# Hand-guided clamp and vacuum gripper for household appliances

**Who needs it**
- We build balancing manipulators. Appliance factories ask us for an end tool that grips a refrigerator, oven or similar box by its sides and rolls it about a level axis.
- One operator steers it and the manipulator carries the weight.
- 20 a year.

**The load**
- Up to 80 kg, 595 mm (EN 1116) to 800 mm wide, with side panels 500 to 1,600 mm long.
- Panels are thin painted sheet. Squeeze, besides the load's own weight: at most 700 N a side.

**Motion**
- Roll 90° each way from level at 24°/s, with 250 N·m for loads held off-centre.
- The operator's hands stay near 0.9 m above the floor at any lift from 0 to 600 mm. Hand force up to 300 N.

**What it hangs from**
- The manipulator's flange: eight M8 on a 145 mm circle, lines through its centre.
- Tilting moment on that flange: at most 500 N·m, empty or loaded.
- Tool mass: at most 175 kg.
- Supply: air at 6 bar in a 10 mm hose; 24 V DC, 25 W; one 12-pole signal cable.

**Room**
- At most 1,700 mm across, for the aisles.

**Safety and life**
- If air or power fails, the roll stays where it is and the grip holds twice the load for five minutes (EN 13155).
- A stop must never release the load.
- 800,000 picks at full load, indoors.

**Cost**
- Build cost under €15,000 each at this volume, jigs and tooling included.

**Design reasoning**

## What 80 kg does at the end of two arms

The load weighs 785 N. I place the middle of three cup rows 1.17 m ahead of the mast, and take the load's centre there.

- **Mast:** each pick adds 785 × 1.171 = 919 N·m.
- **Roll bearings:** load, arms and beam together give about 1.25 kN·m.
- **Roll torque:** 250 N·m covers 80 kg held 0.32 m off the axis, less the tool's own imbalance.
- **Beam upright:** both arms (an estimated 52 kg) and the load pull along the beam with 132 × 9.81 = 1.3 kN.

## Hanging it near its balance point

The empty tool's centre of mass lies an estimated 0.2 m ahead of the mast. With the load it moves to (162 × 0.2 + 80 × 1.17)/242 = 0.52 m. A straight mast would put 242 × 9.81 × 0.52 = 1.2 kN·m on the manipulator. I crank the mast forward by 435 mm, between the two centres. That leaves about 370 N·m empty and 200 N·m loaded, in opposite directions.

The beam must turn upright beneath the crank. Its end screws sweep a radius of 760 mm and the crank tube's underside is at 776 mm, so 16 mm remains.

The mast is 70 × 10 tube with a section modulus of 24.9 cm³: 919/24.9 = 37 MPa a pick. The mitre's inner corner sees roughly double, so it is welded through and ground. In 60.3 × 8 tube, with 15.3 cm³, the mitre would last an estimated one million picks. That is only 1.08 times the needed strength, as life goes with the cube of stress. The thicker tube gives (24.9/15.3)³ = 4.3 times the life.

## The choices that shape the tool

| Question | Chosen | Alternative | Why it loses |
|---|---|---|---|
| Roll drive | Air motor and worm gearbox | Electric gearmotor | 250 N·m at 24°/s is 105 W at the output; the supply gives 25 W |
| Holding the roll | Self-locking worm | Rotary air actuator | Needs a separate brake when air fails |
| Arm motion | Two cylinders tied by racks and a pinion | Two independent cylinders | Their forces cancel, so only trapped air resists the 1.3 kN with the beam upright |
| Arms | Aluminium T-slot profile, 4.6 kg/m | 80 × 80 × 4 steel tube, 9.4 kg/m | 14 kg more, far out; it would be stiffer |
| Vacuum reserve | The sealed hollow arms | Separate tanks | Two more bought items, against the cost aim |

## Rolling the beam

The motor gives 10 N·m at 240 rpm. Through 60:1 at an estimated efficiency of 0.42 that is 252 N·m at 4 rpm, or 24°/s. Stall at 16 N·m gives 403 N·m. The end stops meet it 79 mm from the axis, with 5.1 kN on a steel rim.

The gearbox passes torque only. Bending goes into a 42CrMo4 spindle in two taper roller bearings, a 32911 in front and a 32010 behind, back to back, with about 100 mm between their load centres: 1.25/0.1 = 12.5 kN each. Both fit the same 80 mm bore. At the front bearing the spindle is 55 mm with a 25 mm bore, so it sees 1,250/15.6 cm³ = 80 MPa before the fillet's notch effect. The bearing allows no more than a 1 mm fillet there. A 50 mm seat, with 11.5 cm³, would have an estimated fatigue margin of only 1.2; 55 mm gives 1.2 × 15.6/11.5 = 1.6.

Eight M10 ties clamp the beam between two steel plates. They pass above and below it, so the profile is not drilled for them.

## Closing on a thin panel

Each cylinder has a 40 mm bore and closes on its rod side: 1,056 mm² × 0.6 MPa = 633 N. Even a regulator left fully open cannot exceed the 700 N limit. A 50 mm bore with a 20 mm rod would reach 990 N.

The racks balance one arm's weight against the other's, so the cylinders need not lift the arms. Pilot check valves keep them shut if a hose tears.

Each arm rides on four size 25 ball-rail blocks, two above and two below the beam. With the beam upright, half the load and the arm's weight put about 0.5 kN·m on the lower arm. The squeeze, 0.93 m out from the cylinder, adds 633 × 0.93 = 590 N·m. Over the 90 mm block spacing, shared by two rails, that is 6 kN a block.

## Suction carries the weight

Clamp friction alone, at a coefficient of 0.5, gives only 633 N. A 210 mm cup seals about 170 mm and pulls 22,700 mm² × 0.06 MPa = 1,360 N. Six cups hold 4.1 kN in shear, 5.2 times the load. Four hold 3.5 times.

Each cup sits on a sprung stem with 15 mm of travel, to follow uneven panels. The holders clamp around the arm and can be set anywhere along its free length. The tip cup has its own shut-off for short loads.

Each arm stores 4.4 litres. From -85 kPa, a leak of 0.5 l/min leaves about -27 kPa after five minutes. Six cups then hold 2.3 times the load. Four hold 1.6 times, and 2.4 with the clamp.

## A handle for a moving height

The loop is 750 mm tall between tube centres, so the hands stay at 0.9 m while the tool rises. Button boxes stand at two heights.

## What twenty a year asks of the shop

No moulds or castings: most pieces are sawn or laser-cut, and the few shaped ones are turned or milled.

| Pieces | Material | Process | What it asks of the shape |
|---|---|---|---|
| Mast, foot, carriages | S355 | Saw, laser, weld | Bearing bores and block seats machined after welding |
| Beam, arms | 6063-T6 profile | Saw, rout, tap | Webs behind the slots take the clamping |
| Spindle | 42CrMo4 | Turn, mill, grind | All seats ground in one holding |
| Racks, pinion | C45 | Saw or turn, cut teeth | Racks keep the bar's section |
| Cup holders, shelf, lantern | 6061-T6 | Laser, saw | Flat plates and plain tube |
| Handle bows, box bars | 304 | Bend, laser | Bar ends cup the tube |
| Cylinder feet | S235 | Laser, bend | One bend |
| Pad facing, rack guides | HDPE, acetal | Saw, rout, drill | Plain blocks |

Gearbox, motor, bearings, rails, cylinders, cups, valves and controls are bought.

## Five lines through a turning joint

Air and cables come down the open mast and leave by a side hole for the cabinet. Two clamp hoses, two vacuum hoses and one trunk cable, each 6 mm, pass through the spindle's 20 mm bore and twist with the roll. Energy chains take vacuum and signals on to the arms.

A stop vents the motor and the clamp supply but leaves the vacuum on. Each arm's vacuum valve stays in its last position without power.

## Order of assembly and service

1. Weld foot and straight mast, bore the housing, then add the crank.
2. Fit bearings and spindle, face the seal carrier to the measured stack, add gearbox and motor.
3. Clamp on the beam; fit rails and carriages.
4. Mesh the racks with both carriages equally far out, then lift the arms into their sockets from below.
5. Add cylinders, pad, cups, cabinet and handle.

Cups unscrew from their stems. The motor comes off with its disc, leaving the gearbox in place.

## Check against the brief

| Target | Verdict |
|---|---|
| 80 kg | Grip met by calculation, 3.5 times with four cups; whole load path to be overload-tested |
| 595 to 800 mm wide | Met; opens to 934. At 595 with four cups, the cup sleeves must be set inward for full squeeze |
| Panels 500 to 1,600 mm | Met; for 500, two holders an arm move together to span 425 mm |
| 700 N squeeze | Met, 633 N |
| ±90°, 24°/s | ±90° met, set by the end stops; 24°/s has no margin at the motor's rating and hangs on the next row |
| 250 N·m | Open; 252 N·m rests on the gearbox efficiency and on 6 bar at the motor, which valves and hoses lower. A stronger motor must be chosen, then tested |
| Hands at 0.9 m, 300 N | Height met, 650 mm of straight loop for 600 mm of lift; force to be tested |
| M8 on 145 mm circle, lines through the centre, air, 24 V and signal connections | Met |
| 500 N·m at flange | About 370 N·m from weight, estimated. A 300 N push up to 0.97 m below the flange adds 290: missed, at 660, if hand force counts. The buyer must be asked; if it does, even the best crank reach leaves about 595, so a higher flange limit or a lower hand force must be agreed |
| 175 kg | The pieces add up to about 162 kg, which leaves 13 for hoses, cables and welds; to be weighed |
| 25 W | To be tested; relays, valves, ejectors, tilt sensor and sounder take up to 20.5 W at once, lamps and switches the rest |
| 1,700 mm across | Met, 1,516 mm |
| Roll holds without supply | To be tested; the worm locks itself |
| Twice the load for five minutes | To be tested; depends on leakage. From the vacuum switch's -60 kPa the same leak leaves about -2 kPa, so the switch must be set near -82 |
| Stop never releases | To be tested |
| 800,000 picks | To be tested; the mitre is estimated at 4.3 million |
| €15,000 | Not costed; standard profile, flat-cut plate and bought drives serve it. Parts, hours, jigs and tooling to be priced before release |

Weak spots still open:
- The arm tips sink an estimated 19 mm under full load, half of it because the mast bends. Whether that suits set-down is a question for the buyer.
- With four cups, the five-minute hold needs the clamp as well. Its trapped air must be shown to last, or the reserve must grow.

design.py (build123d, millimetres) builds the pieces and their assembly, and ends with product, the parts list, where each made piece names the folder of its shop programs. Its other words: bodies: what moves as one, the first standing still; joins: how the copies of a body hold; joints: a tree, each at 0 in the pose drawn; stops: copies that meet at the end of a range; couples: gears, screws, belts and cables; followers: pushed along until they touch; springs: their two ends; cables: drawn only; order: each copy with the way it comes from, and how far; show: about six seconds of the product at work; stands: false if it is held, hung or bolted down; mounted: what a wall, door or bench holds; part_of: the larger machine; carries: the load of its use; yearly: how many are made in a year; spec: the ratings, loads, sizes and flows of such a product; drives: what moves each axis; tools: tool points with their payload; unit: two parts of one bought reducer or screw. Part 1 of 4:

FILE: design.py
"""Hand-guided clamp and vacuum gripper with a rolling crossbeam, for an industrial manipulator."""

import math

from build123d import *


# x runs along the beam, y along the arms; the mast stands on x = y = 0 and heights count from the roll axis.
AXIS_HEIGHT = 232
ROLL = 90  # each way from level
CLOSE, TRAVEL = 15, 165  # each arm, inward and outward: the gap between the cups runs from 574 to 934
PAYLOAD = 80  # kg


def grid(xs, ys):
    return [(x, y) for x in xs for y in ys]


def both(v, middle=0):
    return (middle - v, middle + v)


def polar(r, angle):
    return (r * math.cos(math.radians(angle)), r * math.sin(math.radians(angle)))


def circle_of(d, count, first=0):
    return [polar(d / 2, first + k * 360 / count) for k in range(count)]


def mirrored(half):
    """A whole outline from its half above the x axis."""
    return [*half, *[(p[0], -p[1], *p[2:]) for p in reversed(half) if p[1]]]


# Threads
PITCH = {4: 0.7, 5: 0.8, 6: 1, 8: 1.25, 10: 1.5, 12: 1.75}
CLEAR = {4: 4.5, 5: 5.5, 6: 6.6, 8: 9, 10: 11}
SINK = 2.24  # ISO 10642 head, in diameters
FINE = 1.5
G1_8, G1_4, G1_2 = (9.73, 0.907), (13.16, 1.337), (20.96, 1.814)  # ISO 228 diameter and pitch
LEAD_IN = 0.5
SHIM_T, WELD_VENT = 0.5, 4  # shims are picked to suit the measured gap; vents let air out of closed tubes
EAR, EAR_T = 7, 4  # the lugs of bought devices: screw from the body, thickness

# Mast
MAST_D, MAST_WALL = 70, 10  # the wall takes 37 MPa a pick at the rated load
MAST_R = MAST_D / 2
CRANK_Y, CRANK_Z = 435, 811
FLANGE_D, FLANGE_T, FLANGE_TOP, FLANGE_BORE, FLANGE_SOCKET = 165, 12, 1034, 70.3, 4
FLANGE_HOLES = circle_of(145, 8, 22.5)
GUSSET_T, CHEEK_T = 8, 6
FLANGE_GUSSET = [(7, 0), (45, 0), (45, -22), (14, -56), (0, -56), (0, -7)]
FOOT_GUSSET, FOOT_GUSSET_ANGLE = [(0, 0), (22, 0), (22, 36, 10), (10, 62, 5), (0, 62)], 34
MAST_CHEEK = [(-16, -103, 4), (16, -103, 4), (16, -16, 10), (98, -16, 4), (98, 16, 4), (-16, 16, 14)]
DROP_CHEEK = [(16, 42, 4), (-16, 42, 4), (-16, 16, 10), (-87, 16, 4), (-87, -16, 4), (16, -16, 14)]
SUPPLY_Z, WAY_D = 405, 24  # the manipulator's lines leave the mast on its neutral axis; a way takes a bundle of lines
CABLE_BUSH, LEAD_BUSH, BUSH_RIM = (WAY_D, 20.5, 10), (10, 6, 5), (2, 1.5)  # hole, bore, length
FOOT_W, FOOT_D, FOOT_WALL, FOOT_R = 120, 80, 4, 8
FOOT_BOTTOM, FOOT_TOP, FOOT_CAP_T, VENT_D = -168, 54, 12, 20
MAST_FOOT = FOOT_TOP + FOOT_CAP_T

HOUSING_D, HOUSING_FRONT, HOUSING_BACK, WELD_PLAY = 95, 46, -110, 0.4
HOUSING_L, WELD_CHAMFER = HOUSING_FRONT - HOUSING_BACK, 3  # the seam in the gearbox's seat is faced flush
BEARING_BORE, BEARING_D, BEARING_W, CUP_RING_W = 50, 80, 20, 15.5  # ISO 355, 32010
RACE_D, RACE_ANGLE = 67.84, 15.75  # ISO 355 3CC: the raceway's small end
FRONT_BORE, FRONT_W, FRONT_RING_W = 55, 17, 14  # 32911, with the same outside diameter
FRONT_BEARING = (FRONT_BORE, FRONT_W, FRONT_RING_W, 69.5, 11.65)  # bore, width, the cup's width, the raceway's small end and angle
REAR_BEARING = (BEARING_BORE, BEARING_W, CUP_RING_W, RACE_D, RACE_ANGLE)
CAGE_ROOM_D, CAGE_ROOM_L = 77, 5  # what bears on a cup's front face stays this clear of rollers and cage
FRONT_BEARING_Y, REAR_BEARING_Y = 32.5, -70  # the cones' back faces
FRONT_SEAL, REAR_SEAL = (65, 80, 8), (45, 62, 8)  # the front one's land is also the bearing's shoulder; the rear one is DIN 3760
HOUSING_LIP = HOUSING_FRONT - FRONT_BEARING_Y + FRONT_W - FRONT_RING_W
SPACER_L, SLEEVE_D, SPACER_BORE = FRONT_BEARING_Y - REAR_BEARING_Y - FRONT_W - BEARING_W, 79.9, 72
CARRIER_Y, CARRIER_BORE, CARRIER_RECESS, CARRIER_THROAT, GEARBOX_PILOT = REAR_BEARING_Y + BEARING_W - CUP_RING_W, 74, 24, 54, 4
CARRIER_L = CARRIER_Y - HOUSING_BACK + GEARBOX_PILOT  # faced to the measured stack, 0 to 0.05 short, so that the gearbox seats on its flange
CARRIER_GROOVE, O_RING = (37, 4, 75.2), (74, 3)  # from, width, root; ISO 3601, squeezed 20%
GEARBOX_FLANGE, GEARBOX_FLANGE_T, GEARBOX_PCD, KEY_WAY_D = 130, 12, 130, 11
GEARBOX_BOLTS = circle_of(GEARBOX_PCD, 4, 45)
SPINDLE_NOSE_Y, SPIGOT_D, SPIGOT_L, SPINDLE_FLANGE_D, SPINDLE_FLANGE_T = 66, 40, 8, 100, 10
SPINDLE_SHOULDER = SPINDLE_NOSE_Y - FRONT_BEARING_Y  # lengths from the nose
SPINDLE_FRONT_END, SPINDLE_SEAT_END, SPINDLE_THREAD_END, SPINDLE_NECK_END, SPINDLE_L = 100, 138, 150, 179, 295
SPINDLE_RELIEF, SPINDLE_CORE, SPINDLE_WAY, HUB_BORE, SLIP = (3, 47.6), (25, 165), 20, 35, 0.02
SHOULDER_FILLET, FLANGE_FILLET = 1, 2  # the bending reverses as the beam rolls; the first is the largest that a 32911 cone clears
SPINDLE_PCD, DOWEL_D, DOWEL_L = 80, 8, 30
SPINDLE_BOLTS, DOWEL_AT = circle_of(SPINDLE_PCD, 6, 30), (SPINDLE_PCD / 2, 0)
DOWEL_SLOT, DOWEL_HOLE = (2, 8.03), 8.1  # the spigot centres the plate and the dowel only clocks it, in a radial slot; its tip locates the beam
DOWEL_SEAT = 7.98  # 0.03 tight on an m6 dowel
KEY_W, KEY_H, KEY_L, KEY_DEPTH, KEY_AT = 10, 8, 70, 5, 250  # DIN 6885 A

# Worm gearbox and air motor
GEARBOX_Y, GEARBOX_FACE, WORM_Z, RATIO = -185, 75, 97.5, 60
GEARBOX_HALF, GEARBOX_SIDE, GEARBOX_TOP, GEARBOX_BOTTOM = 115, 67, 157, -116
WORM_D, WORM_NOSE, SHAFT_D, SHAFT_KEY = 45, 202, 19, (6, 12)  # key: width, top from the axis
HUB_D, HUB_HALF = 50, GEARBOX_FACE - GEARBOX_PILOT
CAP_D, CAP_T, CAP_BOSS_D, CAP_H, CAP_ROOM, CAP_CBORE = 160, 12, 108, 24, (98, 19), (14, 8)
CAP_SCREWS = circle_of(GEARBOX_PCD, 4)
CAP_NOTCH, NOTCH_ANGLE = (34, 8), 45  # lets the lines in to the hollow spindle
NOTCH_GROMMET, NOTCH_LINES = (66, 78), (5, 6, 6.4)  # from and to a radius; count, diameter, pitch
LANTERN_L, LANTERN_FLANGE, LANTERN_T, LANTERN_BORE, LANTERN_TUBE = 133, 100, 10, 55.05, (70, 3)
LANTERN_SCREWS, LANTERN_RIB, PILOT_D, PILOT_L = grid(both(38), both(38)), (12, 6), 55, 4
LANTERN_SPAN = LANTERN_L - 2 * LANTERN_T
MOTOR_D, MOTOR_L, DISC_T, DISC_BORE, MOTOR_SHAFT = 160, 89, 12, 44, 42
DISC_X = -GEARBOX_HALF - LANTERN_L
MOTOR_X = DISC_X - DISC_T
MOTOR_SCREWS, MOTOR_PORTS = circle_of(138, 4), (25, 55)
COUPLING_D, COUPLING_L, COUPLING_GAP, COUPLING_SCREW, JAWS = 40, 25, 16, 10, 3  # jaw coupling, size 19

# Roll stops
STRIKER_T = 20
STRIKER = [(67, 70), (132, 70), (132, 100), (111, 100), (111, 94, 4), (88, 94, 4), (88, 110), (67, 110)]
STRIKER_LEG, STRIKER_NOSE = (73, 97, 30), 132  # leg: from x, to x, down to z
STRIKER_GROOVE = (24.2, 3, 6)  # keys the leg in the centre plate: width, depth, corner
STOP_T, STOP_Z = 8, -138  # STOP_Z: the shelf's top
STOP_BASE = [(28, 28, 4), (-32, 28, 4), (-32, -28, 4), (34, -28, 10), (69, -14, 4), (69, 2), (28, 2, 4)]  # its nose carries the buffer, 5 kN at stall
STOP_SCREWS = grid((-21, 17), both(17))
STOP_SHELF = [(0, -22), (8, -22, 4), (66, 18, 4), (66, 36, 4), (22, 46, 4), (22, 69, 6), (0, 69, 6)]
STOP_X, STOP_BASE_Z = FOOT_W / 2 + STOP_T, STOP_Z - 2
BUFFER_AT, BUFFER_D, BUFFER_H, BUFFER_PAD = (11, 58), 20, -STRIKER_NOSE - STOP_Z, 12
STOP_LEG, LEG_X, LEG_Y = (34, 86, 6), 115, 30
SWITCH_SCREWS = grid(both(11), [-76])

# Beam
# Two webs run across each profile, behind its upper and lower slots, and take the squeeze of ties and holders
BEAM, BEAM_Y, BEAM_L, END_T = 100, 123, 1492, 4
BEAM_SLOT = dict(size=BEAM, at=25, mouth=10, lip=4, wide=20, deep=12.5, floor=16, core=31.5, bay=12.5, skins=(3, 10), web=5, corner=42, hole=6.75)
BEAM_FRONT, BEAM_BACK, BEAM_TOP = BEAM_Y - BEAM / 2, BEAM_Y + BEAM / 2, BEAM / 2
END_SCREWS, END_TAP_DEPTH = grid(both(BEAM_SLOT["corner"]), both(BEAM_SLOT["corner"])), 20
CLAMP_W, CLAMP_H, CENTRE_T, BACK_T = 200, 140, 15, 12
OUTER_TIES, INNER_TIES = grid(both(85), both(56)), grid(both(42), both(56))
TIE_CBORE = (17, 8.5)  # the inner ties are driven from behind, and their heads pass under the pad
CENTRE_Y, BACK_Y = BEAM_FRONT - CENTRE_T, BEAM_BACK + BACK_T
RAIL_W, RAIL_H, RAIL_L, RAIL_X, RAIL_PITCH = 23, 22, 365, 353, 60  # size 25, ISO 12090
RAIL_SEAT, SEAT_DEPTH = (RAIL_W + 0.15, RAIL_L + 12, 5), 1.5  # the rail is set against the groove's loaded flank
RAIL_Z = BEAM_TOP - SEAT_DEPTH
RAIL_HOLES = [34 + k * RAIL_PITCH for k in range(6)]
BLOCK_W, BLOCK_L, BLOCK_H, BLOCK_AT, NIPPLE_L = 70, 84, 36, 45, 8
BLOCK_HOLES = grid(both(22.5), both(28.5)) + grid(both(20), [0])
RAIL_STOP = dict(base=28, high=45, wide=34, t=4)  # only catches a carriage that has come off its cylinder
RAIL_STOP_HOLES = grid([20], both(7))
PAD_L, PAD_H, PAD_D, PAD_WALL, PAD_Y, PAD_Z, FACING_T = 690, 80, 60, 2, 187, 98, 25
FACING_EDGE, PAD_FOOT_CORNER = 4, 4
PAD_CAP_T, FACING_SCREWS, RIVET_NUT = 3, grid((-300, -100, 100, 300), [0]), (7, 8, 12)
PAD_FOOT, PAD_FOOT_X = dict(base=PAD_Y - BEAM_FRONT, high=42, wide=140, t=4), 222
SLOT_NUT_L, SLOT_NUT_T, PAD_FOOT_PITCH = 22, 6, both(55)
PAD_FOOT_HOLES = grid(both(BEAM_SLOT["at"], PAD_Y - BEAM_Y), PAD_FOOT_PITCH)

# Carriages and arms
ARM, ARM_X, ARM_ROOT, ARM_L, ARM_END_T = 80, 456, 190, 1419, 3
ARM_Y = ARM_ROOT + ARM_END_T  # a plate seals each end, and the hollow is a vacuum reserve of 4 litres
ARM_SLOT = dict(size=ARM, at=20, mouth=8.2, lip=4, wide=16, deep=10.5, floor=13, core=25, bay=10, skins=(2.5, 2.5), web=3, corner=34, hole=3.3)
ARM_END_SCREWS, ARM_TAP_DEPTH = grid(both(ARM_SLOT["corner"]), both(ARM_SLOT["corner"])), 12
DECK_W, DECK_T, DECK_Y, DECK_Z = 156, 10, 72, RAIL_Z + BLOCK_H + SHIM_T
DECK_SEAT = (92, 1)  # for the blocks, milled after welding: width, depth
DECK_UNDER = DECK_Z - DECK_SEAT[1]
DECK_TOP = DECK_UNDER + DECK_T
DECK_HOLES = [(b + x, BEAM_Y + y) for b in both(BLOCK_AT) for x, y in BLOCK_HOLES]
CARRIAGE_T, SOCKET_T, SOCKET_END = 8, 6, 393
SOCKET_PLAY = 1  # the arm is screwed into the corner of outer cheek and socket plate, and the socket is open below
CHEEK_HALF = [(398, 58), (215, 58, 4), (215, 116, 20), (76, 106), (76, DECK_TOP), (ARM_ROOT, DECK_TOP)]
OUTER_CHEEK = mirrored(CHEEK_HALF)
INNER_CHEEK = [*OUTER_CHEEK[:-2], (215, -58, 4), (398, 34)]  # cut away under the arm
LIFT_HOLES = grid([196], both(104))
SIDE_ROWS, TOP_ROWS = (233, 340), (270, 300, 340)
SIDE_SCREWS, TOP_SCREWS = grid(SIDE_ROWS, both(ARM_SLOT["at"])), grid(both(ARM_SLOT["at"]), TOP_ROWS)
BLOCK_SHIM, COUPLING_STUD = (DECK_W, 78), 8
BACK_WINDOWS, BACK_WINDOW = grid([0], both(40)), (78, 64)
CHEEK_X = ARM_X - ARM / 2 - SOCKET_PLAY - CARRIAGE_T

CYLINDER_Y, CYLINDER_X, CYLINDER_L, CYLINDER_W, CYLINDER_BORE, STROKE = 239, 34, 285, 54, 40, CLOSE + TRAVEL  # ISO 15552
CYLINDER_CAP, CYLINDER_PORTS, CYLINDER_SCREWS, ROD_D = 33, (14, 271), grid(both(19), both(19)), 16
REEDS = (55, 230)
CYLINDER_FOOT, CYLINDER_BOSS = dict(base=27, high=BEAM_TOP + CYLINDER_W / 2, wide=CYLINDER_W, t=4), 36
CYLINDER_FOOT_HOLES = grid([19], both(15))
SHELF_T = 5
SHELF_HALF = [(35, 212, 4), (35, 192, 4), (140, 192, 4), (140, BEAM_FRONT, 3), (295, BEAM_FRONT, 3), (295, 84, 3), (360, 84, 3), (360, 96, 3), (348, 96, 3),
              (348, 268, 6)]
SHELF = [*SHELF_HALF, *[(-x, y, r) for x, y, r in reversed(SHELF_HALF)]]
SHELF_SCREWS = grid([s * PAD_FOOT_X + x for s in (-1, 1) for x in PAD_FOOT_PITCH], both(BEAM_SLOT["at"], BEAM_Y))
SHELF_FOOT_SCREWS = [(s * x, CYLINDER_Y + v) for s in (-1, 1) for u, v in CYLINDER_FOOT_HOLES for x in (CYLINDER_X - u, CYLINDER_X + CYLINDER_L + u)]
SHELF_PORTS, SHELF_PORT_D = [(s * (CYLINDER_X + p), CYLINDER_Y) for s in (-1, 1) for p in CYLINDER_PORTS], 22
SHELF_LEAD = (CYLINDER_X + sum(REEDS) / 2, CYLINDER_Y + 14)
HUB, TILT_SENSOR = (-100, 212, 60, 30, 20), (100, 212, 40, 30, 20)  # under the shelf: x, y, length, width, height
CHAIN_D, CHAIN_X, CHAIN_YS, CHAIN_DROP, CHAIN_BRACKET = 12, 310, (150, 222), 18, (20, 18, 26)  # an energy chain runs from the shelf to each manifold
CHAIN_EARS = grid(both(CHAIN_BRACKET[0] / 2 + EAR), [0])
SHELF_TAPS = ([(x, d[1]) for d in (HUB, TILT_SENSOR) for x in both(d[2] / 2 + EAR, d[0])]
              + [(x + u, CHAIN_YS[0]) for x in both(CHAIN_X) for u, _ in CHAIN_EARS])
MODULE, TEETH, BACKLASH, PINION_W, PINION_Y = 2, 24, 0.1, 20, 187
PINION_R, TOOTH_PITCH = MODULE * TEETH / 2, math.pi * MODULE
BUSH_BORE, BUSH_D, BUSH_L, BUSH_PRESS = 16, 18, 20, 0.05  # ISO 3547
AXLE_D, AXLE_COLLAR, AXLE_BORE, AXLE_L = 15.95, (26, PINION_Y - BACK_Y), 10.5, 22.3
RACK_H, RACK_W, RACK_GAPS, RACK_TAIL = 20, 12, 36, 404  # the tail runs from the pinion to the carriage
RACK_BACK = PINION_R + RACK_H - MODULE
RACK_TEETH = (-6 * TOOTH_PITCH, (RACK_GAPS - 6) * TOOTH_PITCH)
RACK_TIP, RACK_SCREWS = 190, [(-397, 32), (-385, 32)]
GUIDE, GUIDE_Z, GUIDE_SCREWS = (50, 14, 20), RACK_BACK + 7.2, both(15)

# Cups and their holders
CUP_D, CUP_X, CUP_Z, CUP_ROWS, CUP_H = 210, 302, -98, [826 + 345 * k for k in range(3)], 40
CUP_PORT, CUP_PORT_ANGLE, CUP_BACK = 33, 29, 26
HOLDER_W, HOLDER_T, HOLDER_TOP, HOLDER_BOLTS, HEEL_BOLT = 96, 6, 54, grid(both(36), both(44.5)), (36, -71)
HEEL_SPACER = (10, 1.5)
OUTER_HOLDER = [(48, HOLDER_TOP, 4), (-48, HOLDER_TOP, 4), (-48, -84, 10), (-20, -124, 16), (20, -124, 16), (48, -84, 10)]
INNER_HOLDER_BOTTOM, ARCH_R = -82, 36
SLEEVE_X, SLEEVE_L, SLEEVE_THREAD, SLEEVE_THREAD_L, SLEEVE_COLLAR, SLEEVE_HOLE = 440, 80, 30, 40, (38, 12), 30.5
SLEEVE_NUT, SLEEVE_SCREW_AT, SLEEVE_FLAT = (41, 9), 35, 13  # the flat keys the sleeve in its plate
STEM_X, STEM_L, STEM_D, STEM_NOSE, STEM_COLLAR, STEM_THREAD_L, STEM_BORE = 330, 208, 15.95, 12, (26, 6), 21, (10, 50)
STEM_RELIEF, STEM_TRAVEL, STEM_STOP_D = (3, 18), 15, 18  # a shoulder ends the travel on the bush's flange
FLANGED_BUSH, BUSH_FLANGE = 17, (24, 1)  # ISO 3547 F
STEM_SLOT, DOG_POINT = (STEM_TRAVEL + 3, 3.6, 2.5), (3.5, 2.7)  # the guide screw only keys the stem, and never meets the slot's ends
STEM_SLOT_AT = SLEEVE_X + SLEEVE_SCREW_AT - STEM_X - STEM_TRAVEL / 2
SPRING_D, SPRING_WIRE, SPRING_COILS, SPRING_FREE = 26, 3.5, 10, 102  # 150 to 350 N: three bear the clamp and half the load without bottoming
SPRING_X, SPRING_END = STEM_X + STEM_NOSE + STEM_COLLAR[1], SLEEVE_X - BUSH_FLANGE[1]
SPRING_L = SPRING_END - SPRING_X

# Vacuum manifold under each arm's root, lengths from its two screws
MANIFOLD_AT, MANIFOLD_W, MANIFOLD_T, MANIFOLD_REAR, MANIFOLD_FACE = 275, 60, 15, -64, 80
MANIFOLD_INLET, VALVE_AT, GALLERY_AT, MANIFOLD_OUTLETS = -17, 31, 66, (-16, 0, 16)
VACUUM_VALVE, VALVE_PORTS = (22, 40, 32), both(9, VALVE_AT)
VALVE_EARS = grid(both(VACUUM_VALVE[0] / 2 + EAR), [0])
MANIFOLD_TAPS, MANIFOLD_TAP = [(x, VALVE_AT) for x, _ in VALVE_EARS] + [(x, CHAIN_YS[1] - MANIFOLD_AT) for x, _ in CHAIN_EARS], 10
TANK_PORTS, DUCT_D, PORT_RING, RING_SEAT = grid([0], (MANIFOLD_INLET, VALVE_PORTS[0])), 6, (7, 2), (11, 1.6)  # O-rings ISO 3601, squeezed 20%
MANIFOLD_GALLERY, OUTLET_DEPTH, INLET_DEPTH, PORT_CORE, PORT_DEPTH, PLUG_L = 52, 20, 10, 8.8, 8, 8

# Handle
LOOP_W, LOOP_H, LOOP_D, LOOP_WALL, LOOP_BEND, LOOP_Y, LOOP_Z = 600, 750, 30, 1.5, 50, -410, 350
POST_W, POST_D, POST_WALL, POST_SHORT = 60, 30, 2, 7.5
BAR_W, BAR_T, BAR_L, BAR_X = 22, 5, 772, 245
BAR_Y, BAR_HOLES = LOOP_Y + LOOP_D / 2 + BAR_W / 2, [17 + 40 * k for k in range(17)]
BAR_SADDLE = 4  # each end of a bar cups the bow this deep, and is welded all round
BOX_ROWS, BOX_SCREWS, BOX_WALL = (152, 512), (-55, 65), 3
BOX_FIXINGS = [z + s for z in BOX_ROWS for s in BOX_SCREWS]
LEFT_BOX = dict(w=55, d=76, h=170, front=-438, holes=(48, 0, -46), legends=(74, -23, -72), gland=(15, 62))
RIGHT_BOX = dict(w=70, d=70, h=158, front=-428, holes=(40, -5, -52), legends=(66, 17, -28, -73), gland=(38, 48))
OPERATOR_D, CONTACT_DEPTH, GLAND_D, GLAND_L, LEGEND = 22, 36, 16, 88, (36, 11, 1)
STAY_Z, STAY_TUBE, STAY_PLATE, STAY_PLATE_HOLES = 353, (40, 3), (90, 60, 8), grid(both(35), both(22))
SADDLE_W, SADDLE_H, SADDLE_Y, SPLIT, SADDLE_SCREWS = 100, 66, 44, 2, grid(both(43), both(25))
STAY_CAP = [(50, SPLIT), (50, 16), (38, 28), (14, SADDLE_Y), (-14, SADDLE_Y), (-38, 28), (-50, 16), (-50, SPLIT)]
STAY_DRAIN, DRAIN_AT = 8, 15  # lets the anodising bath out
STAY_END = LOOP_Y + POST_D / 2 + STAY_PLATE[2]

# Cabinet
CABINET_W, CABINET_H, CABINET_D, CABINET_WALL, CABINET_X, CABINET_Y, CABINET_Z = 300, 400, 150, 1.2, 103, -93, 676
CABINET_BOTTOM, MOUNT_T, MOUNT_HOLES = CABINET_Z - CABINET_H / 2, 5, grid(both(136, CABINET_Y), both(168, CABINET_Z))
BRACKET_T, BRACKET_W, BRACKET_ROWS, BRACKET_SCREWS, BRACKET_END_SCREWS = 15, 112, (584, 679), both(47), both(32)
BRACKET_L, BRACKET_TAP = CABINET_X - MOUNT_T, 22
BRACKET_CAP = mirrored([(-45, 16), (-30, 37, 4), (-30, BRACKET_W / 2), (-SPLIT, BRACKET_W / 2)])
DOOR_SCREWS = grid(both(110, CABINET_Y), both(192, CABINET_Z))
# Devices inside the cabinet, as y, z, width, height, depth
VALVE_PLATE, VALVE_X, VALVE_STUDS = (276, 360, 3), 115, grid(both(105, CABINET_Y), both(168, CABINET_Z))
DEVICE_X = VALVE_X + VALVE_PLATE[2]
FILTER, SAFETY_VALVE, REGULATOR = [(y, 795, 40, 50, 44) for y in (10, -60, -130)]  # the filter's bowl hangs clear of all that is electric
ISLAND, EJECTORS = (-95, 668, 120, 56, 60), [(y, 765, 18, 110, 70) for y in (-190, -215)]
DIN_RAIL, TERMINALS, SAFETY_RELAY, LOGIC = (-117, 560, 220, 35, 7.5), (-50, 560, 76, 50, 48), (-101, 560, 22.5, 99, 110), (-168, 560, 108, 90, 58)
PRESS_NUT = (5.4, 8, 4)  # hole, body, height
DEVICE_SCREWS = ([(y, ISLAND[1]) for y in both(ISLAND[2] / 2 + EAR, ISLAND[0])]
                 + [(y, d[1] - 12) for d in (FILTER, SAFETY_VALVE, REGULATOR) for y in both(d[2] / 2 + EAR, d[0])]
                 + [(d[0], z) for d in EJECTORS for z in both(d[3] / 2 + EAR, d[1])])
DIN_SCREWS = [(y, DIN_RAIL[1]) for y in both(90, DIN_RAIL[0])]
# In the cabinet's floor, as x, y and thread
AIR_INLET, SUPPLY_PLUG, SIGNAL_PLUG, SOUNDER, SILENCER = (205, 30, 18), (165, 35, 16), (130, 35, 16), (215, -150, 22), (215, -205, 25)
FLOOR_FITTINGS = {"Air inlet": AIR_INLET, "Supply plug": SUPPLY_PLUG, "Signal plug": SIGNAL_PLUG, "Sounder": SOUNDER, "Silencer": SILENCER}
FLOOR_BOSS, BULKHEAD_L, SHUT_OFF_L, DRAIN = 8, 16, 32, (DEVICE_X + FILTER[4] / 2, FILTER[0])
SILENCER_BORE, EXHAUST_LINES = 20, [(0, 5), (4.5, -3.5), (-4.5, -3.5)]  # the hoses of the island and of each ejector, from its middle
ENTRY_AT, ENTRY, WIRE_X, AIR_X = (175, -50), (72, 76), 150, 200  # a row of cables and a row of hoses
TRUNK_LINE, LIMIT_LINES, BOX_LINES = -20, (-30, -38), (-48, -58, -68, -78)
VACUUM_LINES, CLAMP_LINES, MOTOR_LINES = (-22, -32), (-44, -54), (-66, -78)

X, Y, Z = Vector(1, 0, 0), Vector(0, 1, 0), Vector(0, 0, 1)
UP, DOWN = (Align.CENTER, Align.CENTER, Align.MIN), (Align.CENTER, Align.CENTER, Align.MAX)


# ---------------------------------------------------------------- features

def outline(corners):
    """A face from corners (x, y) or (x, y, radius)."""
    with BuildSketch() as sketch:
        turn = sum(a[0] * b[1] - a[1] * b[0] for a, b in zip(corners, [*corners[1:], corners[0]]))
        Polygon(*[c[:2] for c in corners][::1 if turn > 0 else -1], align=None)
        for x, y, r in (c for c in corners if len(c) == 3):
            fillet(sketch.vertices().sort_by_distance((x, y, 0))[0], r)
    return sketch.sketch


def facing(origin, normal):
    return Plane(origin, X if abs(normal.X) < 0.5 else Y, normal)


def turn(profile):
    """Revolves (radius, z) corners about z."""
    revolve(Plane.XZ * outline(profile), Axis.Z)


def through(d, spots, face=Plane.XY):
    with Locations(face), Locations(*spots):
        Hole(d / 2)


def blind(d, depth, spots, face):
    with Locations(face), Locations(*spots):
        Cylinder(d / 2, depth, align=DOWN, mode=Mode.SUBTRACT)


def duct(d, depth, spots, face):
    """A blind hole with its drill's point."""
    blind(d, depth, spots, face)
    with Locations(face.offset(-depth)), Locations(*spots):
        Cone(0, d / 2, 0.3 * d, align=DOWN, mode=Mode.SUBTRACT)


def tapped(d, depth, spots, face, pitch=None):
    """A blind thread, and its core hole three pitches deeper."""
    pitch = pitch or PITCH[d]
    blind(d, depth, spots, face)
    blind(round(d - pitch, 1), depth + 3 * pitch, spots, face)


def countersunk(size, spots, face):
    with Locations(face), Locations(*spots):
        CounterSinkHole(CLEAR[size] / 2, SINK * size / 2, counter_sink_angle=90)


def block(x, y, z, mode=Mode.ADD):
    """A box between the given pairs of coordinates."""
    with Locations((min(x), min(y), min(z))):
        Box(abs(x[1] - x[0]), abs(y[1] - y[0]), abs(z[1] - z[0]), align=Align.MIN, mode=mode)


def peg(d, length, origin, way=Z, mode=Mode.ADD):
    with Locations(facing(origin, way)):
        Cylinder(d / 2, length, align=UP, mode=mode)


def hexagon(flats, low, high):
    extrude(Plane.XY.offset(low) * outline(circle_of(flats / math.cos(math.pi / 6), 6)), high - low)


def flat(corners, t):
    with BuildPart() as plate:
        extrude(outline(corners), t)
    return plate.part


def rounded(w, h, r, x=0, y=0):
    return [(x + u * w / 2, y + v * h / 2, r) for u, v in ((1, 1), (-1, 1), (-1, -1), (1, -1))]


def ring(outside, inside, length, z=0):
    """Profile of a bush with lead-ins at both ends."""
    r, b, c = outside / 2, inside / 2, LEAD_IN
    return [(b + c, z), (r - c, z), (r, z + c), (r, z + length - c), (r - c, z + length), (b + c, z + length), (b, z + length - c), (b, z + c)]


def round_tube(d, wall, length, mitred=(False, False)):
    with BuildPart() as tube:
        with BuildSketch(Plane.XY.offset(-d * mitred[0])):
            Circle(d / 2)
            Circle(d / 2 - wall, mode=Mode.SUBTRACT)
        extrude(amount=length + d * sum(mitred))
        if mitred[0]:
            split(bisect_by=Plane((0, 0, 0), z_dir=(1, 0, 1)), keep=Keep.TOP)
        if mitred[1]:
            split(bisect_by=Plane((0, 0, length), z_dir=(1, 0, 1)), keep=Keep.BOTTOM)
    return tube.part


def box_tube(w, h, wall, r, start, end):
    with BuildPart() as tube:
        with BuildSketch(Plane.XY.offset(start)):
            RectangleRounded(w, h, r)
            RectangleRounded(w - 2 * wall, h - 2 * wall, r - wall, mode=Mode.SUBTRACT)
        extrude(amount=end - start)
    return tube.part


def angle(base, high, wide, t):
    """Sheet bent up once, at a radius of its thickness; the outer corner is the y axis."""
    section = [(0, 0, 2 * t), (base, 0), (base, t), (t, t, t), (t, high), (0, high)]
    extrude(Plane.XZ * outline(section), wide / 2, both=True)


def quartered(sides):
    return [((x, y), (-y, x), (-x, -y), (y, -x))[k] + tuple(r) for k, side in enumerate(sides) for x, y, *r in side]


def slotted_section(size, at, mouth, lip, wide, deep, floor, core, bay, skins, web, corner, hole):
    """Outline and three hollows of a square profile with two T-slots a side; the webs lie along x."""
    h = size / 2
    half = [(h, mouth / 2), (h - lip, mouth / 2), (h - lip, wide / 2), (h - deep, wide / 2), (h - floor, 4.5)]
    slots = [(x, c + y) for c in both(at) for x, y in [(x, -y) for x, y in half] + half[::-1]]
    side, top = (h - skin for skin in skins)
    quarter = [(side, bay, 2), (core, bay), (core, h - floor - web, 4)]
    middle = mirrored([*quarter, *[(-x, *rest) for x, *rest in reversed(quarter)]])
    bays = [rounded(2 * bay, top - h + floor, 2, 0, y) for y in both((top + h - floor) / 2)]
    return quartered([[*slots, (h, h, 3)]] * 4), middle, *bays


def slotted_profile(slot, start, end):
    skin, *hollows = map(outline, slotted_section(**slot))
    with BuildPart() as profile:
        extrude(Plane.XY.offset(start) * (skin - hollows), end - start)
        through(slot["hole"], grid(both(slot["corner"]), both(slot["corner"])))
    return profile.part


# ---------------------------------------------------------------- mast

def make_top_flange():
    with BuildPart() as flange:
        Cylinder(FLANGE_D / 2, FLANGE_T, align=UP)
        Hole(FLANGE_BORE / 2)
        through(CLEAR[8], FLANGE_HOLES)
    return flange.part


def make_flange_gusset():
    return flat(FLANGE_GUSSET, GUSSET_T)


DROP_L, MAST_L = FLANGE_TOP - FLANGE_T + FLANGE_SOCKET - CRANK_Z, CRANK_Z - MAST_FOOT


def make_drop_tube():
    return round_tube(MAST_D, MAST_WALL, DROP_L, (True, False))


def make_crank_tube():
    return round_tube(MAST_D, MAST_WALL, CRANK_Y, (True, True))


def make_mast_tube():
    with BuildPart() as tube:
        add(round_tube(MAST_D, MAST_WALL, MAST_L, (False, True)))
        peg(WAY_D, MAST_D, (0, 0, SUPPLY_Z - MAST_FOOT), -Y, Mode.SUBTRACT)
    return tube.part


def make_mast_cheek():
    return flat(MAST_CHEEK, CHEEK_T)


def make_drop_cheek():
    return flat(DROP_CHEEK, CHEEK_T)


def make_foot_cap():
    with BuildPart() as cap:
        extrude(outline(rounded(FOOT_W, FOOT_D, FOOT_R)), FOOT_CAP_T)
        Hole(VENT_D / 2)
    return cap.part


def make_foot_gusset():
    return flat(FOOT_GUSSET, GUSSET_T)


FOOT_HOLES = [(y, STOP_BASE_Z + z) for y, z in STOP_SCREWS]


def make_foot_tube():
    with BuildPart() as tube:
        add(box_tube(FOOT_W, FOOT_D, FOOT_WALL, FOOT_R, FOOT_BOTTOM, FOOT_TOP))
        through(HOUSING_D + WELD_PLAY, [(0, 0)], Plane.XZ)
        through(KEY_WAY_D, GEARBOX_BOLTS, Plane.XZ)  # lets a key reach the gearbox screws
        through(CLEAR[8], FOOT_HOLES, Plane.YZ)
    return tube.part


# ---------------------------------------------------------------- roll joint

def make_spindle_housing():
    r, seat, seal, room = HOUSING_D / 2, BEARING_D / 2, FRONT_SEAL[1] / 2, HOUSING_LIP - CAGE_ROOM_L
    with BuildPart() as housing:
        turn([(r - 1, 0), (r, 1), (r, HOUSING_L - WELD_CHAMFER), (r - WELD_CHAMFER, HOUSING_L), (seat + 1, HOUSING_L), (seat, HOUSING_L - 1),
              (seat, HOUSING_LIP), (CAGE_ROOM_D / 2, HOUSING_LIP), (CAGE_ROOM_D / 2, room), (seal, room), (seal, 1), (seal + 1, 0)])
    return housing.part


def make_gearbox_flange():
    with BuildPart() as flange:
        extrude(outline(rounded(GEARBOX_FLANGE, GEARBOX_FLANGE, 19)), GEARBOX_FLANGE_T)
        Hole((HOUSING_D + WELD_PLAY) / 2)
        through(CLEAR[10], GEARBOX_BOLTS)
    return flange.part


def spindle_step(d, start, end, stock=0):
    """One diameter with its lead-in at start; stock is left for the wheel."""
    return [(d / 2 - 1, start), (d / 2 + stock, start + math.copysign(1 + stock, end - start)), (d / 2 + stock, end)]


SPINDLE_BACK = SPIGOT_L + SPINDLE_FLANGE_T
SPINDLE_STEPS = [(SPIGOT_D - SLIP, 0, SPIGOT_L), (FRONT_SEAL[0], SPINDLE_SHOULDER, SPINDLE_BACK),
                 (FRONT_BORE, SPINDLE_FRONT_END, SPINDLE_SHOULDER), (BEARING_BORE, SPINDLE_THREAD_END, SPINDLE_FRONT_END),
                 (REAR_SEAL[0], SPINDLE_NECK_END, SPINDLE_THREAD_END), (HUB_BORE - SLIP, SPINDLE_L, SPINDLE_NECK_END)]
SPINDLE_RIM = spindle_step(SPINDLE_FLANGE_D, SPIGOT_L, SPINDLE_BACK)


def make_spindle():
    width, root = SPINDLE_RELIEF
    with BuildPart() as spindle:
        turn([(0, 0), *spindle_step(*SPINDLE_STEPS[0]), *SPINDLE_RIM, *[p for s in SPINDLE_STEPS[1:] for p in spindle_step(*s)[::-1]], (0, SPINDLE_L)])
        for d, z in ((FRONT_BORE, SPINDLE_SHOULDER), (BEARING_BORE, SPINDLE_FRONT_END)):
            fillet(spindle.edges().sort_by_distance((0, d / 2, z))[0], SHOULDER_FILLET)
        fillet(spindle.edges().sort_by_distance((0, FRONT_SEAL[0] / 2, SPINDLE_BACK))[0], FLANGE_FILLET)
        with BuildSketch(Plane.XY.offset(SPINDLE_SEAT_END - width)):
            Circle(BEARING_BORE)
            Circle(root / 2, mode=Mode.SUBTRACT)
        extrude(amount=width, mode=Mode.SUBTRACT)
        with BuildSketch(Plane((0, HUB_BORE / 2 - KEY_DEPTH, KEY_AT), Z, Y)):
            SlotOverall(KEY_L, KEY_W)
        extrude(amount=KEY_H, mode=Mode.SUBTRACT)
        nose = Plane((0, 0, SPIGOT_L), X, -Z)
        blind(10, SPINDLE_FLANGE_T, SPINDLE_BOLTS, nose)
        blind(DOWEL_SEAT, SPINDLE_FLANGE_T, [DOWEL_AT], nose)
        peg(*SPINDLE_CORE, (0, 0, 0), Z, Mode.SUBTRACT)
        with Locations(Plane.XY.offset(SPINDLE_L)):
            CounterSinkHole(SPINDLE_WAY / 2, SPINDLE_WAY / 2 + 1, counter_sink_angle=90)
    return spindle.part


def make_bearing_spacer():
    with BuildPart() as spacer:
        turn(ring(SLEEVE_D, SPACER_BORE, SPACER_L))
    return spacer.part


def carrier_bore():
    seal, seat = REAR_SEAL[1] / 2, CARRIER_RECESS + REAR_SEAL[2]
    return [(CAGE_ROOM_D / 2, 0), (CAGE_ROOM_D / 2, CAGE_ROOM_L), (CARRIER_BORE / 2, CAGE_ROOM_L), (CARRIER_BORE / 2, CARRIER_RECESS),
            (seal + 1, CARRIER_RECESS), (seal, CARRIER_RECESS + 1),
            (seal, seat), (CARRIER_THROAT / 2, seat), (CARRIER_THROAT / 2, CARRIER_L)]


def make_seal_carrier():
    with BuildPart() as carrier:
        corners, (start, width, root) = ring(SLEEVE_D, CARRIER_BORE, CARRIER_L), CARRIER_GROOVE
        groove = [(SLEEVE_D / 2, start), (root / 2, start), (root / 2, start + width), (SLEEVE_D / 2, start + width)]
        turn([*carrier_bore()[::-1], *corners[1:3], *groove, *corners[3:5]])
    return carrier.part


CAP_OUTSIDE = [(CAP_BOSS_D / 2 - 1, CAP_H), (CAP_BOSS_D / 2, CAP_H - 1), (CAP_BOSS_D / 2, CAP_T), (CAP_D / 2 - 1, CAP_T), (CAP_D / 2, CAP_T - 1)]


def make_gearbox_cap():
    with BuildPart() as cap:
        turn([(0, CAP_H), *CAP_OUTSIDE, (CAP_D / 2, 0), (0, 0)])
        peg(*CAP_ROOM, (0, 0, 0), Z, Mode.SUBTRACT)
        with Locations(Rot(0, 0, NOTCH_ANGLE)):
            block((0, CAP_D), both(CAP_NOTCH[0] / 2), (0, CAP_NOTCH[1]), Mode.SUBTRACT)
        with Locations(Plane.XY.offset(CAP_T)), Locations(*CAP_SCREWS):
            CounterBoreHole(CLEAR[8] / 2, CAP_CBORE[0] / 2, CAP_CBORE[1])
    return cap.part


def make_lantern_flange():
    with BuildPart() as flange:
        extrude(outline(rounded(LANTERN_FLANGE, LANTERN_FLANGE, 10)), LANTERN_T)
        Hole(LANTERN_BORE / 2)
        through(CLEAR[8], LANTERN_SCREWS)
    return flange.part


def make_lantern_tube():
    return round_tube(*LANTERN_TUBE, LANTERN_SPAN)


def make_lantern_rib():
    return flat([(0, 0), (LANTERN_SPAN, 0), (LANTERN_SPAN, LANTERN_RIB[0]), (0, LANTERN_RIB[0])], LANTERN_RIB[1])


DISC_OUTSIDE = [(PILOT_D / 2 - LEAD_IN, DISC_T + PILOT_L), (PILOT_D / 2, DISC_T + PILOT_L - LEAD_IN), (PILOT_D / 2, DISC_T), (MOTOR_D / 2 - 1, DISC_T),
                (MOTOR_D / 2, DISC_T - 1)]


def make_motor_disc():
    with BuildPart() as disc:
        turn([(DISC_BORE / 2, DISC_T + PILOT_L), *DISC_OUTSIDE, (MOTOR_D / 2, 0), (DISC_BORE / 2, 0)])
        through(8, LANTERN_SCREWS)
        countersunk(6, MOTOR_SCREWS, Plane.XY.offset(DISC_T))
    return disc.part


STRIKER_SEAT, STRIKER_BOLT = CENTRE_T - STRIKER_GROOVE[1], OUTER_TIES[-1]


def striker(side):
    """Side -1 is the near one. It sits on the centre plate's top edge, and a tie bolt holds its leg in a groove."""
    x0, x1, low = STRIKER_LEG
    leg = [(x0, STRIKER[0][1]), (x0, low), (x1, low), (x1, STRIKER[0][1])]
    with BuildPart() as part:
        extrude(outline([(side * x, *rest) for x, *rest in STRIKER]), STRIKER_T)
        extrude(Plane.XY.offset(STRIKER_SEAT) * outline([(side * x, z) for x, z in leg]), STRIKER_T - STRIKER_SEAT)
        through(CLEAR[10], [(side * STRIKER_BOLT[0], STRIKER_BOLT[1])])
    return part.part


def make_near_striker():
    return striker(-1)


def make_far_striker():
    return striker(1)


def make_stop_base():
    with BuildPart() as base:
        extrude(outline(STOP_BASE), STOP_T)
        through(CLEAR[8], STOP_SCREWS)
    return base.part


def make_stop_shelf():
    with BuildPart() as shelf:
        extrude(outline(STOP_SHELF), STOP_T)
        through(8, [BUFFER_AT])
    return shelf.part


def make_stop_leg():
    w, h, t = STOP_LEG
    with BuildPart() as leg:
        extrude(outline([(w / 2, 0), (-w / 2, 0), (-w / 2, -h, 5), (w / 2, -h, 5)]), t)
        through(CLEAR[4], SWITCH_SCREWS)
    return leg.part


# ---------------------------------------------------------------- beam

GROOVE_END = STRIKER_GROOVE[2] + 1 - STRIKER_LEG[2]


def make_centre_plate():
    """Its mast side is z = 0, and its top edge lies toward -y."""
    wide, deep, corner = STRIKER_GROOVE
    with BuildPart() as plate:
        extrude(outline(rounded(CLAMP_W, CLAMP_H, 8)), CENTRE_T)
        Hole(SPIGOT_D / 2)
        through(CLEAR[10], OUTER_TIES + INNER_TIES)
        with BuildSketch():
            with Locations(DOWEL_AT):
                SlotCenterToCenter(*DOWEL_SLOT)
        extrude(amount=CENTRE_T, mode=Mode.SUBTRACT)
        for x in both(STRIKER_BOLT[0]):
            extrude(outline(rounded(wide, CLAMP_H, corner, x, GROOVE_END - CLAMP_H / 2)), deep, mode=Mode.SUBTRACT)
        countersunk(10, SPINDLE_BOLTS, Plane.XY.offset(CENTRE_T))
    return plate.part


GUIDE_TAPS = grid(GUIDE_SCREWS, both(GUIDE_Z))
CLAMP_WINDOWS, CLAMP_WINDOW = grid(both(60), [0]), (30, 76)  # narrow, for the ties bend the plate across them


def make_back_plate():
    with BuildPart() as plate:
        extrude(outline(rounded(CLAMP_W, CLAMP_H, 8)), BACK_T)
        for x, y in CLAMP_WINDOWS:
            extrude(outline(rounded(*CLAMP_WINDOW, 12, x, y)), BACK_T, mode=Mode.SUBTRACT)
        through(10, [*OUTER_TIES, (0, 0)])
        with Locations(Plane.XY.offset(BACK_T)), Locations(*INNER_TIES):
            CounterBoreHole(CLEAR[10] / 2, TIE_CBORE[0] / 2, TIE_CBORE[1])
        through(5, GUIDE_TAPS)
    return plate.part


BEAM_RAIL_TAPS = [(0, s * (RAIL_X + h)) for s in (-1, 1) for h in RAIL_HOLES]
BEAM_STOP_TAPS = [(v, s * (RAIL_X + RAIL_L + u)) for s in (-1, 1) for u, v in RAIL_STOP_HOLES]
BEAM_BAY = BEAM_SLOT["skins"][1] + 1


def make_beam():
    """Lies along z, with +y up and the mast toward -x."""
    with BuildPart() as beam:
        add(slotted_profile(BEAM_SLOT, -BEAM_L / 2, BEAM_L / 2))
        for way in (Y, -Y):
            for z in both(RAIL_X + RAIL_L / 2):
                extrude(facing(way * RAIL_Z + Z * z, way) * outline(rounded(*RAIL_SEAT)), SEAT_DEPTH, mode=Mode.SUBTRACT)
            blind(6, BEAM_BAY, BEAM_RAIL_TAPS, facing(way * BEAM / 2, way))
            blind(4, BEAM_BAY, BEAM_STOP_TAPS, facing(way * BEAM / 2, way))
        for way in (-X, -Y):  # the lines come in from the spindle and leave below
            peg(WAY_D, BEAM, (0, 0, 0), way, Mode.SUBTRACT)
        peg(DOWEL_HOLE, BEAM, (0, 0, DOWEL_AT[0]), -X, Mode.SUBTRACT)
        for way in (Z, -Z):
            blind(8, END_TAP_DEPTH, END_SCREWS, facing(way * BEAM_L / 2, way))
    return beam.part


def make_beam_end_plate():
    with BuildPart() as plate:
        extrude(outline(rounded(BEAM, BEAM, 3)), END_T)
        through(CLEAR[8], END_SCREWS)
    return plate.part


def make_rail_stop():
    with BuildPart() as stop:
        angle(**RAIL_STOP)
        fillet(stop.edges().filter_by(Axis.X).group_by(Axis.Z)[-1], RAIL_STOP["wide"] / 2 - 1)
        countersunk(4, RAIL_STOP_HOLES, Plane.XY.offset(RAIL_STOP["t"]))
    return stop.part


PAD_HOLES = [(across, along) for along, across in FACING_SCREWS]


def make_pad_tube():
    with BuildPart() as tube:
        add(box_tube(PAD_D, PAD_H, PAD_WALL, 2 * PAD_WALL, -PAD_L / 2, PAD_L / 2))
        with Locations(Plane.YZ.offset(PAD_D / 2)), Locations(*PAD_HOLES):
            CounterSinkHole(RIVET_NUT[0] / 2, RIVET_NUT[1] / 2, 2 * PAD_WALL, 90)
    return tube.part


def make_pad_cap():
    return flat(rounded(PAD_D, PAD_H, 2 * PAD_WALL), PAD_CAP_T)


def make_pad_foot():
    with BuildPart() as foot:
        angle(**PAD_FOOT)
        fillet(foot.edges().filter_by(Axis.X).group_by(Axis.Z)[-1], PAD_FOOT_CORNER)
        through(CLEAR[8], PAD_FOOT_HOLES)
    return foot.part


FACING_L, FACING_CBORE = PAD_L + 2 * PAD_CAP_T, (10, 10)


def make_pad_facing():
    with BuildPart() as facing_:
        Box(FACING_L, PAD_H, FACING_T, align=UP)
        chamfer(facing_.edges().group_by(Axis.Z)[-1], FACING_EDGE)
        with Locations(Plane.XY.offset(FACING_T)), Locations(*FACING_SCREWS):
            CounterBoreHole(CLEAR[5] / 2, FACING_CBORE[0] / 2, FACING_CBORE[1])  # keeps the heads off the load
    return facing_.part


# ---------------------------------------------------------------- clamp drive

def make_cylinder_shelf():
    with BuildPart() as shelf:
        extrude(outline(SHELF), SHELF_T)
        through(CLEAR[8], SHELF_SCREWS)
        through(CLEAR[6], SHELF_FOOT_SCREWS)
        through(SHELF_PORT_D, SHELF_PORTS)
        through(LEAD_BUSH[0], [SHELF_LEAD])
        through(4, SHELF_TAPS)
    return shelf.part


def make_cylinder_foot():
    axis = Plane.YZ.shift_origin((0, 0, BEAM_TOP))
    with BuildPart() as foot:
        angle(**CYLINDER_FOOT)
        through(CYLINDER_BOSS, [(0, 0)], axis)
        through(CLEAR[6], CYLINDER_SCREWS, axis)
        through(CLEAR[6], CYLINDER_FOOT_HOLES)
    return foot.part


def pinion_gap():
    """The gap between two involute teeth, about the x axis."""
    pressure = math.radians(20)
    base, root, tip = PINION_R * math.cos(pressure), PINION_R - 1.25 * MODULE, PINION_R + MODULE + 0.2
    involute = lambda a: math.tan(a) - a
    half = lambda r: math.degrees((TOOTH_PITCH / 2 + BACKLASH) / (2 * PINION_R) + involute(math.acos(base / r)) - involute(pressure))
    flank = [polar(r, half(r)) for r in (base + (tip - base) * k / 5 for k in range(6))]
    foot = polar(root, half(base) * 0.8)
    with BuildSketch() as gap:
        with BuildLine():
            Line(foot, flank[0])
            Spline(*flank)
            mirror(about=Plane.XZ)
            Line(foot, (foot[0], -foot[1]))
            Line(flank[-1], (flank[-1][0], -flank[-1][1]))
        make_face()
    return gap.sketch

def make_pinion():
    gap = pinion_gap()
    with BuildPart() as pinion:
        turn(ring(2 * (PINION_R + MODULE), BUSH_D, PINION_W))
        with BuildSketch():
            with PolarLocations(0, TEETH, 180 / TEETH):
                add(gap)
        extrude(amount=PINION_W, mode=Mode.SUBTRACT)
    return pinion.part


AXLE_OUTSIDE = [(AXLE_D / 2 - LEAD_IN, AXLE_L), (AXLE_D / 2, AXLE_L - LEAD_IN), (AXLE_D / 2, AXLE_COLLAR[1]), (AXLE_COLLAR[0] / 2, AXLE_COLLAR[1]),
                (AXLE_COLLAR[0] / 2, 0)]


def make_pinion_axle():
    with BuildPart() as axle:
        turn([(AXLE_BORE / 2, AXLE_L), *AXLE_OUTSIDE, (AXLE_BORE / 2, 0)])
    return axle.part


def make_rack():
    """Lies along x over the pinion's axis, teeth toward -y."""
    slope = math.tan(math.radians(20))
    gap = [(s * (TOOTH_PITCH / 4 + BACKLASH / 2 - h * slope), PINION_R + h) for s, h in ((-1, -MODULE), (1, -MODULE), (1, 1.25 * MODULE), (-1, 1.25 * MODULE))]
    with BuildPart() as rack:
        block((-RACK_TAIL, RACK_TIP), (PINION_R - MODULE, RACK_BACK), (0, RACK_W))
        with BuildSketch():
            with Locations(*[(RACK_TEETH[0] + (k + 0.5) * TOOTH_PITCH, 0) for k in range(RACK_GAPS)]):
                add(outline(gap))
        extrude(amount=RACK_W, mode=Mode.SUBTRACT)
        through(CLEAR[6], RACK_SCREWS)
    return rack.part


def make_rack_guide():
    with BuildPart() as guide:
        Box(*GUIDE, align=UP)
        through(CLEAR[5], grid(GUIDE_SCREWS, [0]))
    return guide.part


# ---------------------------------------------------------------- carriages and arms

DECK = [(-DECK_W / 2, DECK_Y, 6), (DECK_W / 2, DECK_Y, 6), (DECK_W / 2, ARM_ROOT), (-DECK_W / 2, ARM_ROOT)]


def make_deck():
    with BuildPart() as deck:
        extrude(outline(DECK), DECK_T)
        block(both(DECK_W), (DECK_Y, DECK_Y + DECK_SEAT[0]), (0, DECK_SEAT[1]), Mode.SUBTRACT)
        through(CLEAR[8], DECK_HOLES)
    return deck.part


RACK_TAPS = [(x + ARM_X, z) for x, z in RACK_SCREWS]
CARRIAGE_BACK = mirrored([(DECK_W / 2, DECK_UNDER), (-DECK_W / 2, DECK_UNDER)])


def make_carriage_back():
    with BuildPart() as back:
        extrude(outline(CARRIAGE_BACK), CARRIAGE_T)
        for x, y in BACK_WINDOWS:
            extrude(outline(rounded(*BACK_WINDOW, 10, x, y)), CARRIAGE_T, mode=Mode.SUBTRACT)
        through(6, RACK_TAPS)
    return back.part


def make_outer_cheek():
    with BuildPart() as cheek:
        extrude(outline(OUTER_CHEEK), CARRIAGE_T)
        through(CLEAR[8], SIDE_SCREWS)
        through(6, LIFT_HOLES)
    return cheek.part


def make_inner_cheek():
    with BuildPart() as cheek:
        extrude(outline(INNER_CHEEK), CARRIAGE_T)
        through(6, LIFT_HOLES)
        through(COUPLING_STUD, [(CYLINDER_Y, 0)])  # thread for the rod coupling
    return cheek.part


def make_socket_plate():
    with BuildPart() as plate:
        block((-ARM / 2, ARM / 2 + SOCKET_PLAY), (ARM_ROOT, SOCKET_END), (0, SOCKET_T))
        through(CLEAR[8], TOP_SCREWS)
    return plate.part


def make_block_shim():
    with BuildPart() as shim:
        extrude(outline(rounded(*BLOCK_SHIM, 3, 0, BEAM_Y)), SHIM_T)
        through(CLEAR[8], DECK_HOLES)
    return shim.part


ARM_PORTS = [MANIFOLD_AT + y - ARM_Y for _, y in TANK_PORTS]


def make_arm():
    """Lies along z from its root, with +y down."""
    with BuildPart() as arm:
        add(slotted_profile(ARM_SLOT, 0, ARM_L))
        for face in (facing((0, 0, 0), -Z), Plane.XY.offset(ARM_L)):
            blind(4, ARM_TAP_DEPTH, ARM_END_SCREWS, face)
        for z in ARM_PORTS:
            peg(DUCT_D, ARM, (0, 0, z), Y, Mode.SUBTRACT)
    return arm.part


def make_arm_end_plate():
    with BuildPart() as plate:
        extrude(outline(rounded(ARM, ARM, 3)), ARM_END_T)
        through(CLEAR[4], ARM_END_SCREWS)
    return plate.part


MANIFOLD_UNDER, MANIFOLD_FRONT = Plane.XY.offset(MANIFOLD_T), facing((0, MANIFOLD_FACE, MANIFOLD_T / 2), Y)
MANIFOLD_SIDE, MANIFOLD_PORTS = facing((MANIFOLD_W / 2, GALLERY_AT, MANIFOLD_T / 2), X), grid([0], (MANIFOLD_INLET, GALLERY_AT))
FEED_DEPTH = MANIFOLD_FACE - VALVE_PORTS[1] + DUCT_D / 2


def make_manifold():
    """Lies against the arm on z = 0. The way runs from the inlet into the arm, back to the valve, and on to a plugged gallery with three outlets."""
    with BuildPart() as manifold:
        block(both(MANIFOLD_W / 2), (MANIFOLD_REAR, MANIFOLD_FACE), (0, MANIFOLD_T))
        through(CLEAR[8], grid(both(ARM_SLOT["at"]), [0]))
        with Locations(*[facing((x, y, 0), -Z) for x, y in TANK_PORTS]):
            CounterBoreHole(DUCT_D / 2, RING_SEAT[0] / 2, RING_SEAT[1])
        duct(DUCT_D, INLET_DEPTH, [(0, VALVE_PORTS[1])], MANIFOLD_UNDER)
        duct(DUCT_D, FEED_DEPTH, [(0, 0)], MANIFOLD_FRONT)
        blind(8, PLUG_L + 1, [(0, 0)], MANIFOLD_SIDE)
        duct(6.8, MANIFOLD_GALLERY, [(0, 0)], MANIFOLD_SIDE)
        for spots, depth, face in ((grid(MANIFOLD_OUTLETS, [0]), OUTLET_DEPTH, MANIFOLD_FRONT), (MANIFOLD_PORTS, INLET_DEPTH, MANIFOLD_UNDER)):
            blind(G1_8[0], PORT_DEPTH, spots, face)
            duct(PORT_CORE, depth, spots, face)
        tapped(4, MANIFOLD_TAP, MANIFOLD_TAPS, MANIFOLD_UNDER)
    return manifold.part


# ---------------------------------------------------------------- cup holders

def make_outer_holder():
    with BuildPart() as plate:
        extrude(outline(OUTER_HOLDER), HOLDER_T)
        through(CLEAR[8], HOLDER_BOLTS)
        with BuildSketch():
            with Locations((0, CUP_Z)):
                Circle(SLEEVE_HOLE / 2)
            split(bisect_by=Plane((0, CUP_Z - SLEEVE_FLAT - 0.2, 0), z_dir=Y))
        extrude(amount=HOLDER_T, mode=Mode.SUBTRACT)
        through(CLEAR[6], [HEEL_BOLT])
    return plate.part


def make_inner_holder():
    with BuildPart() as plate:
        extrude(outline(rounded(HOLDER_W, HOLDER_TOP - INNER_HOLDER_BOTTOM, 4, 0, (HOLDER_TOP + INNER_HOLDER_BOTTOM) / 2)), HOLDER_T)
        through(2 * ARCH_R, [(0, CUP_Z)])
        through(CLEAR[8], HOLDER_BOLTS)
        through(CLEAR[6], [HEEL_BOLT])
    return plate.part


def make_heel_spacer():
    return round_tube(*HEEL_SPACER, ARM)


SLEEVE_OUTSIDE = [(SLEEVE_THREAD / 2 - 1, SLEEVE_L), (SLEEVE_THREAD / 2, SLEEVE_L - 1), (SLEEVE_THREAD / 2, SLEEVE_COLLAR[1]),
                  (SLEEVE_COLLAR[0] / 2, SLEEVE_COLLAR[1]), (SLEEVE_COLLAR[0] / 2, 0)]


def make_stem_sleeve():
    with BuildPart() as sleeve:
        turn([(BUSH_D / 2, SLEEVE_L), *SLEEVE_OUTSIDE, (BUSH_D / 2, 0)])
        chamfer(sleeve.edges().filter_by(GeomType.CIRCLE).group_by(SortBy.RADIUS)[0], 0.3)
        peg(5, SLEEVE_THREAD, (0, 0, SLEEVE_SCREW_AT), Y, Mode.SUBTRACT)
        block(both(SLEEVE_THREAD), (SLEEVE_FLAT, SLEEVE_THREAD), (SLEEVE_L - SLEEVE_THREAD_L, SLEEVE_L), Mode.SUBTRACT)
    return sleeve.part


STEM_SHOULDER = STEM_NOSE + STEM_COLLAR[1]
STEM_STOP = SPRING_END - STEM_TRAVEL - STEM_X
STEM_SHANK = [(STEM_D / 2 - 1, STEM_L), (STEM_D / 2, STEM_L - 1), (STEM_D / 2, STEM_STOP), (STEM_STOP_D / 2, STEM_STOP), (STEM_STOP_D / 2, STEM_SHOULDER),
              (STEM_COLLAR[0] / 2, STEM_SHOULDER), (STEM_COLLAR[0] / 2, STEM_NOSE)]
STEM_HEAD = [(G1_2[0] / 2 - 1.2, 0), (G1_2[0] / 2, 1.2), (G1_2[0] / 2, STEM_NOSE - STEM_RELIEF[0]), (STEM_RELIEF[1] / 2, STEM_NOSE - STEM_RELIEF[0]),
             (STEM_RELIEF[1] / 2, STEM_NOSE)]
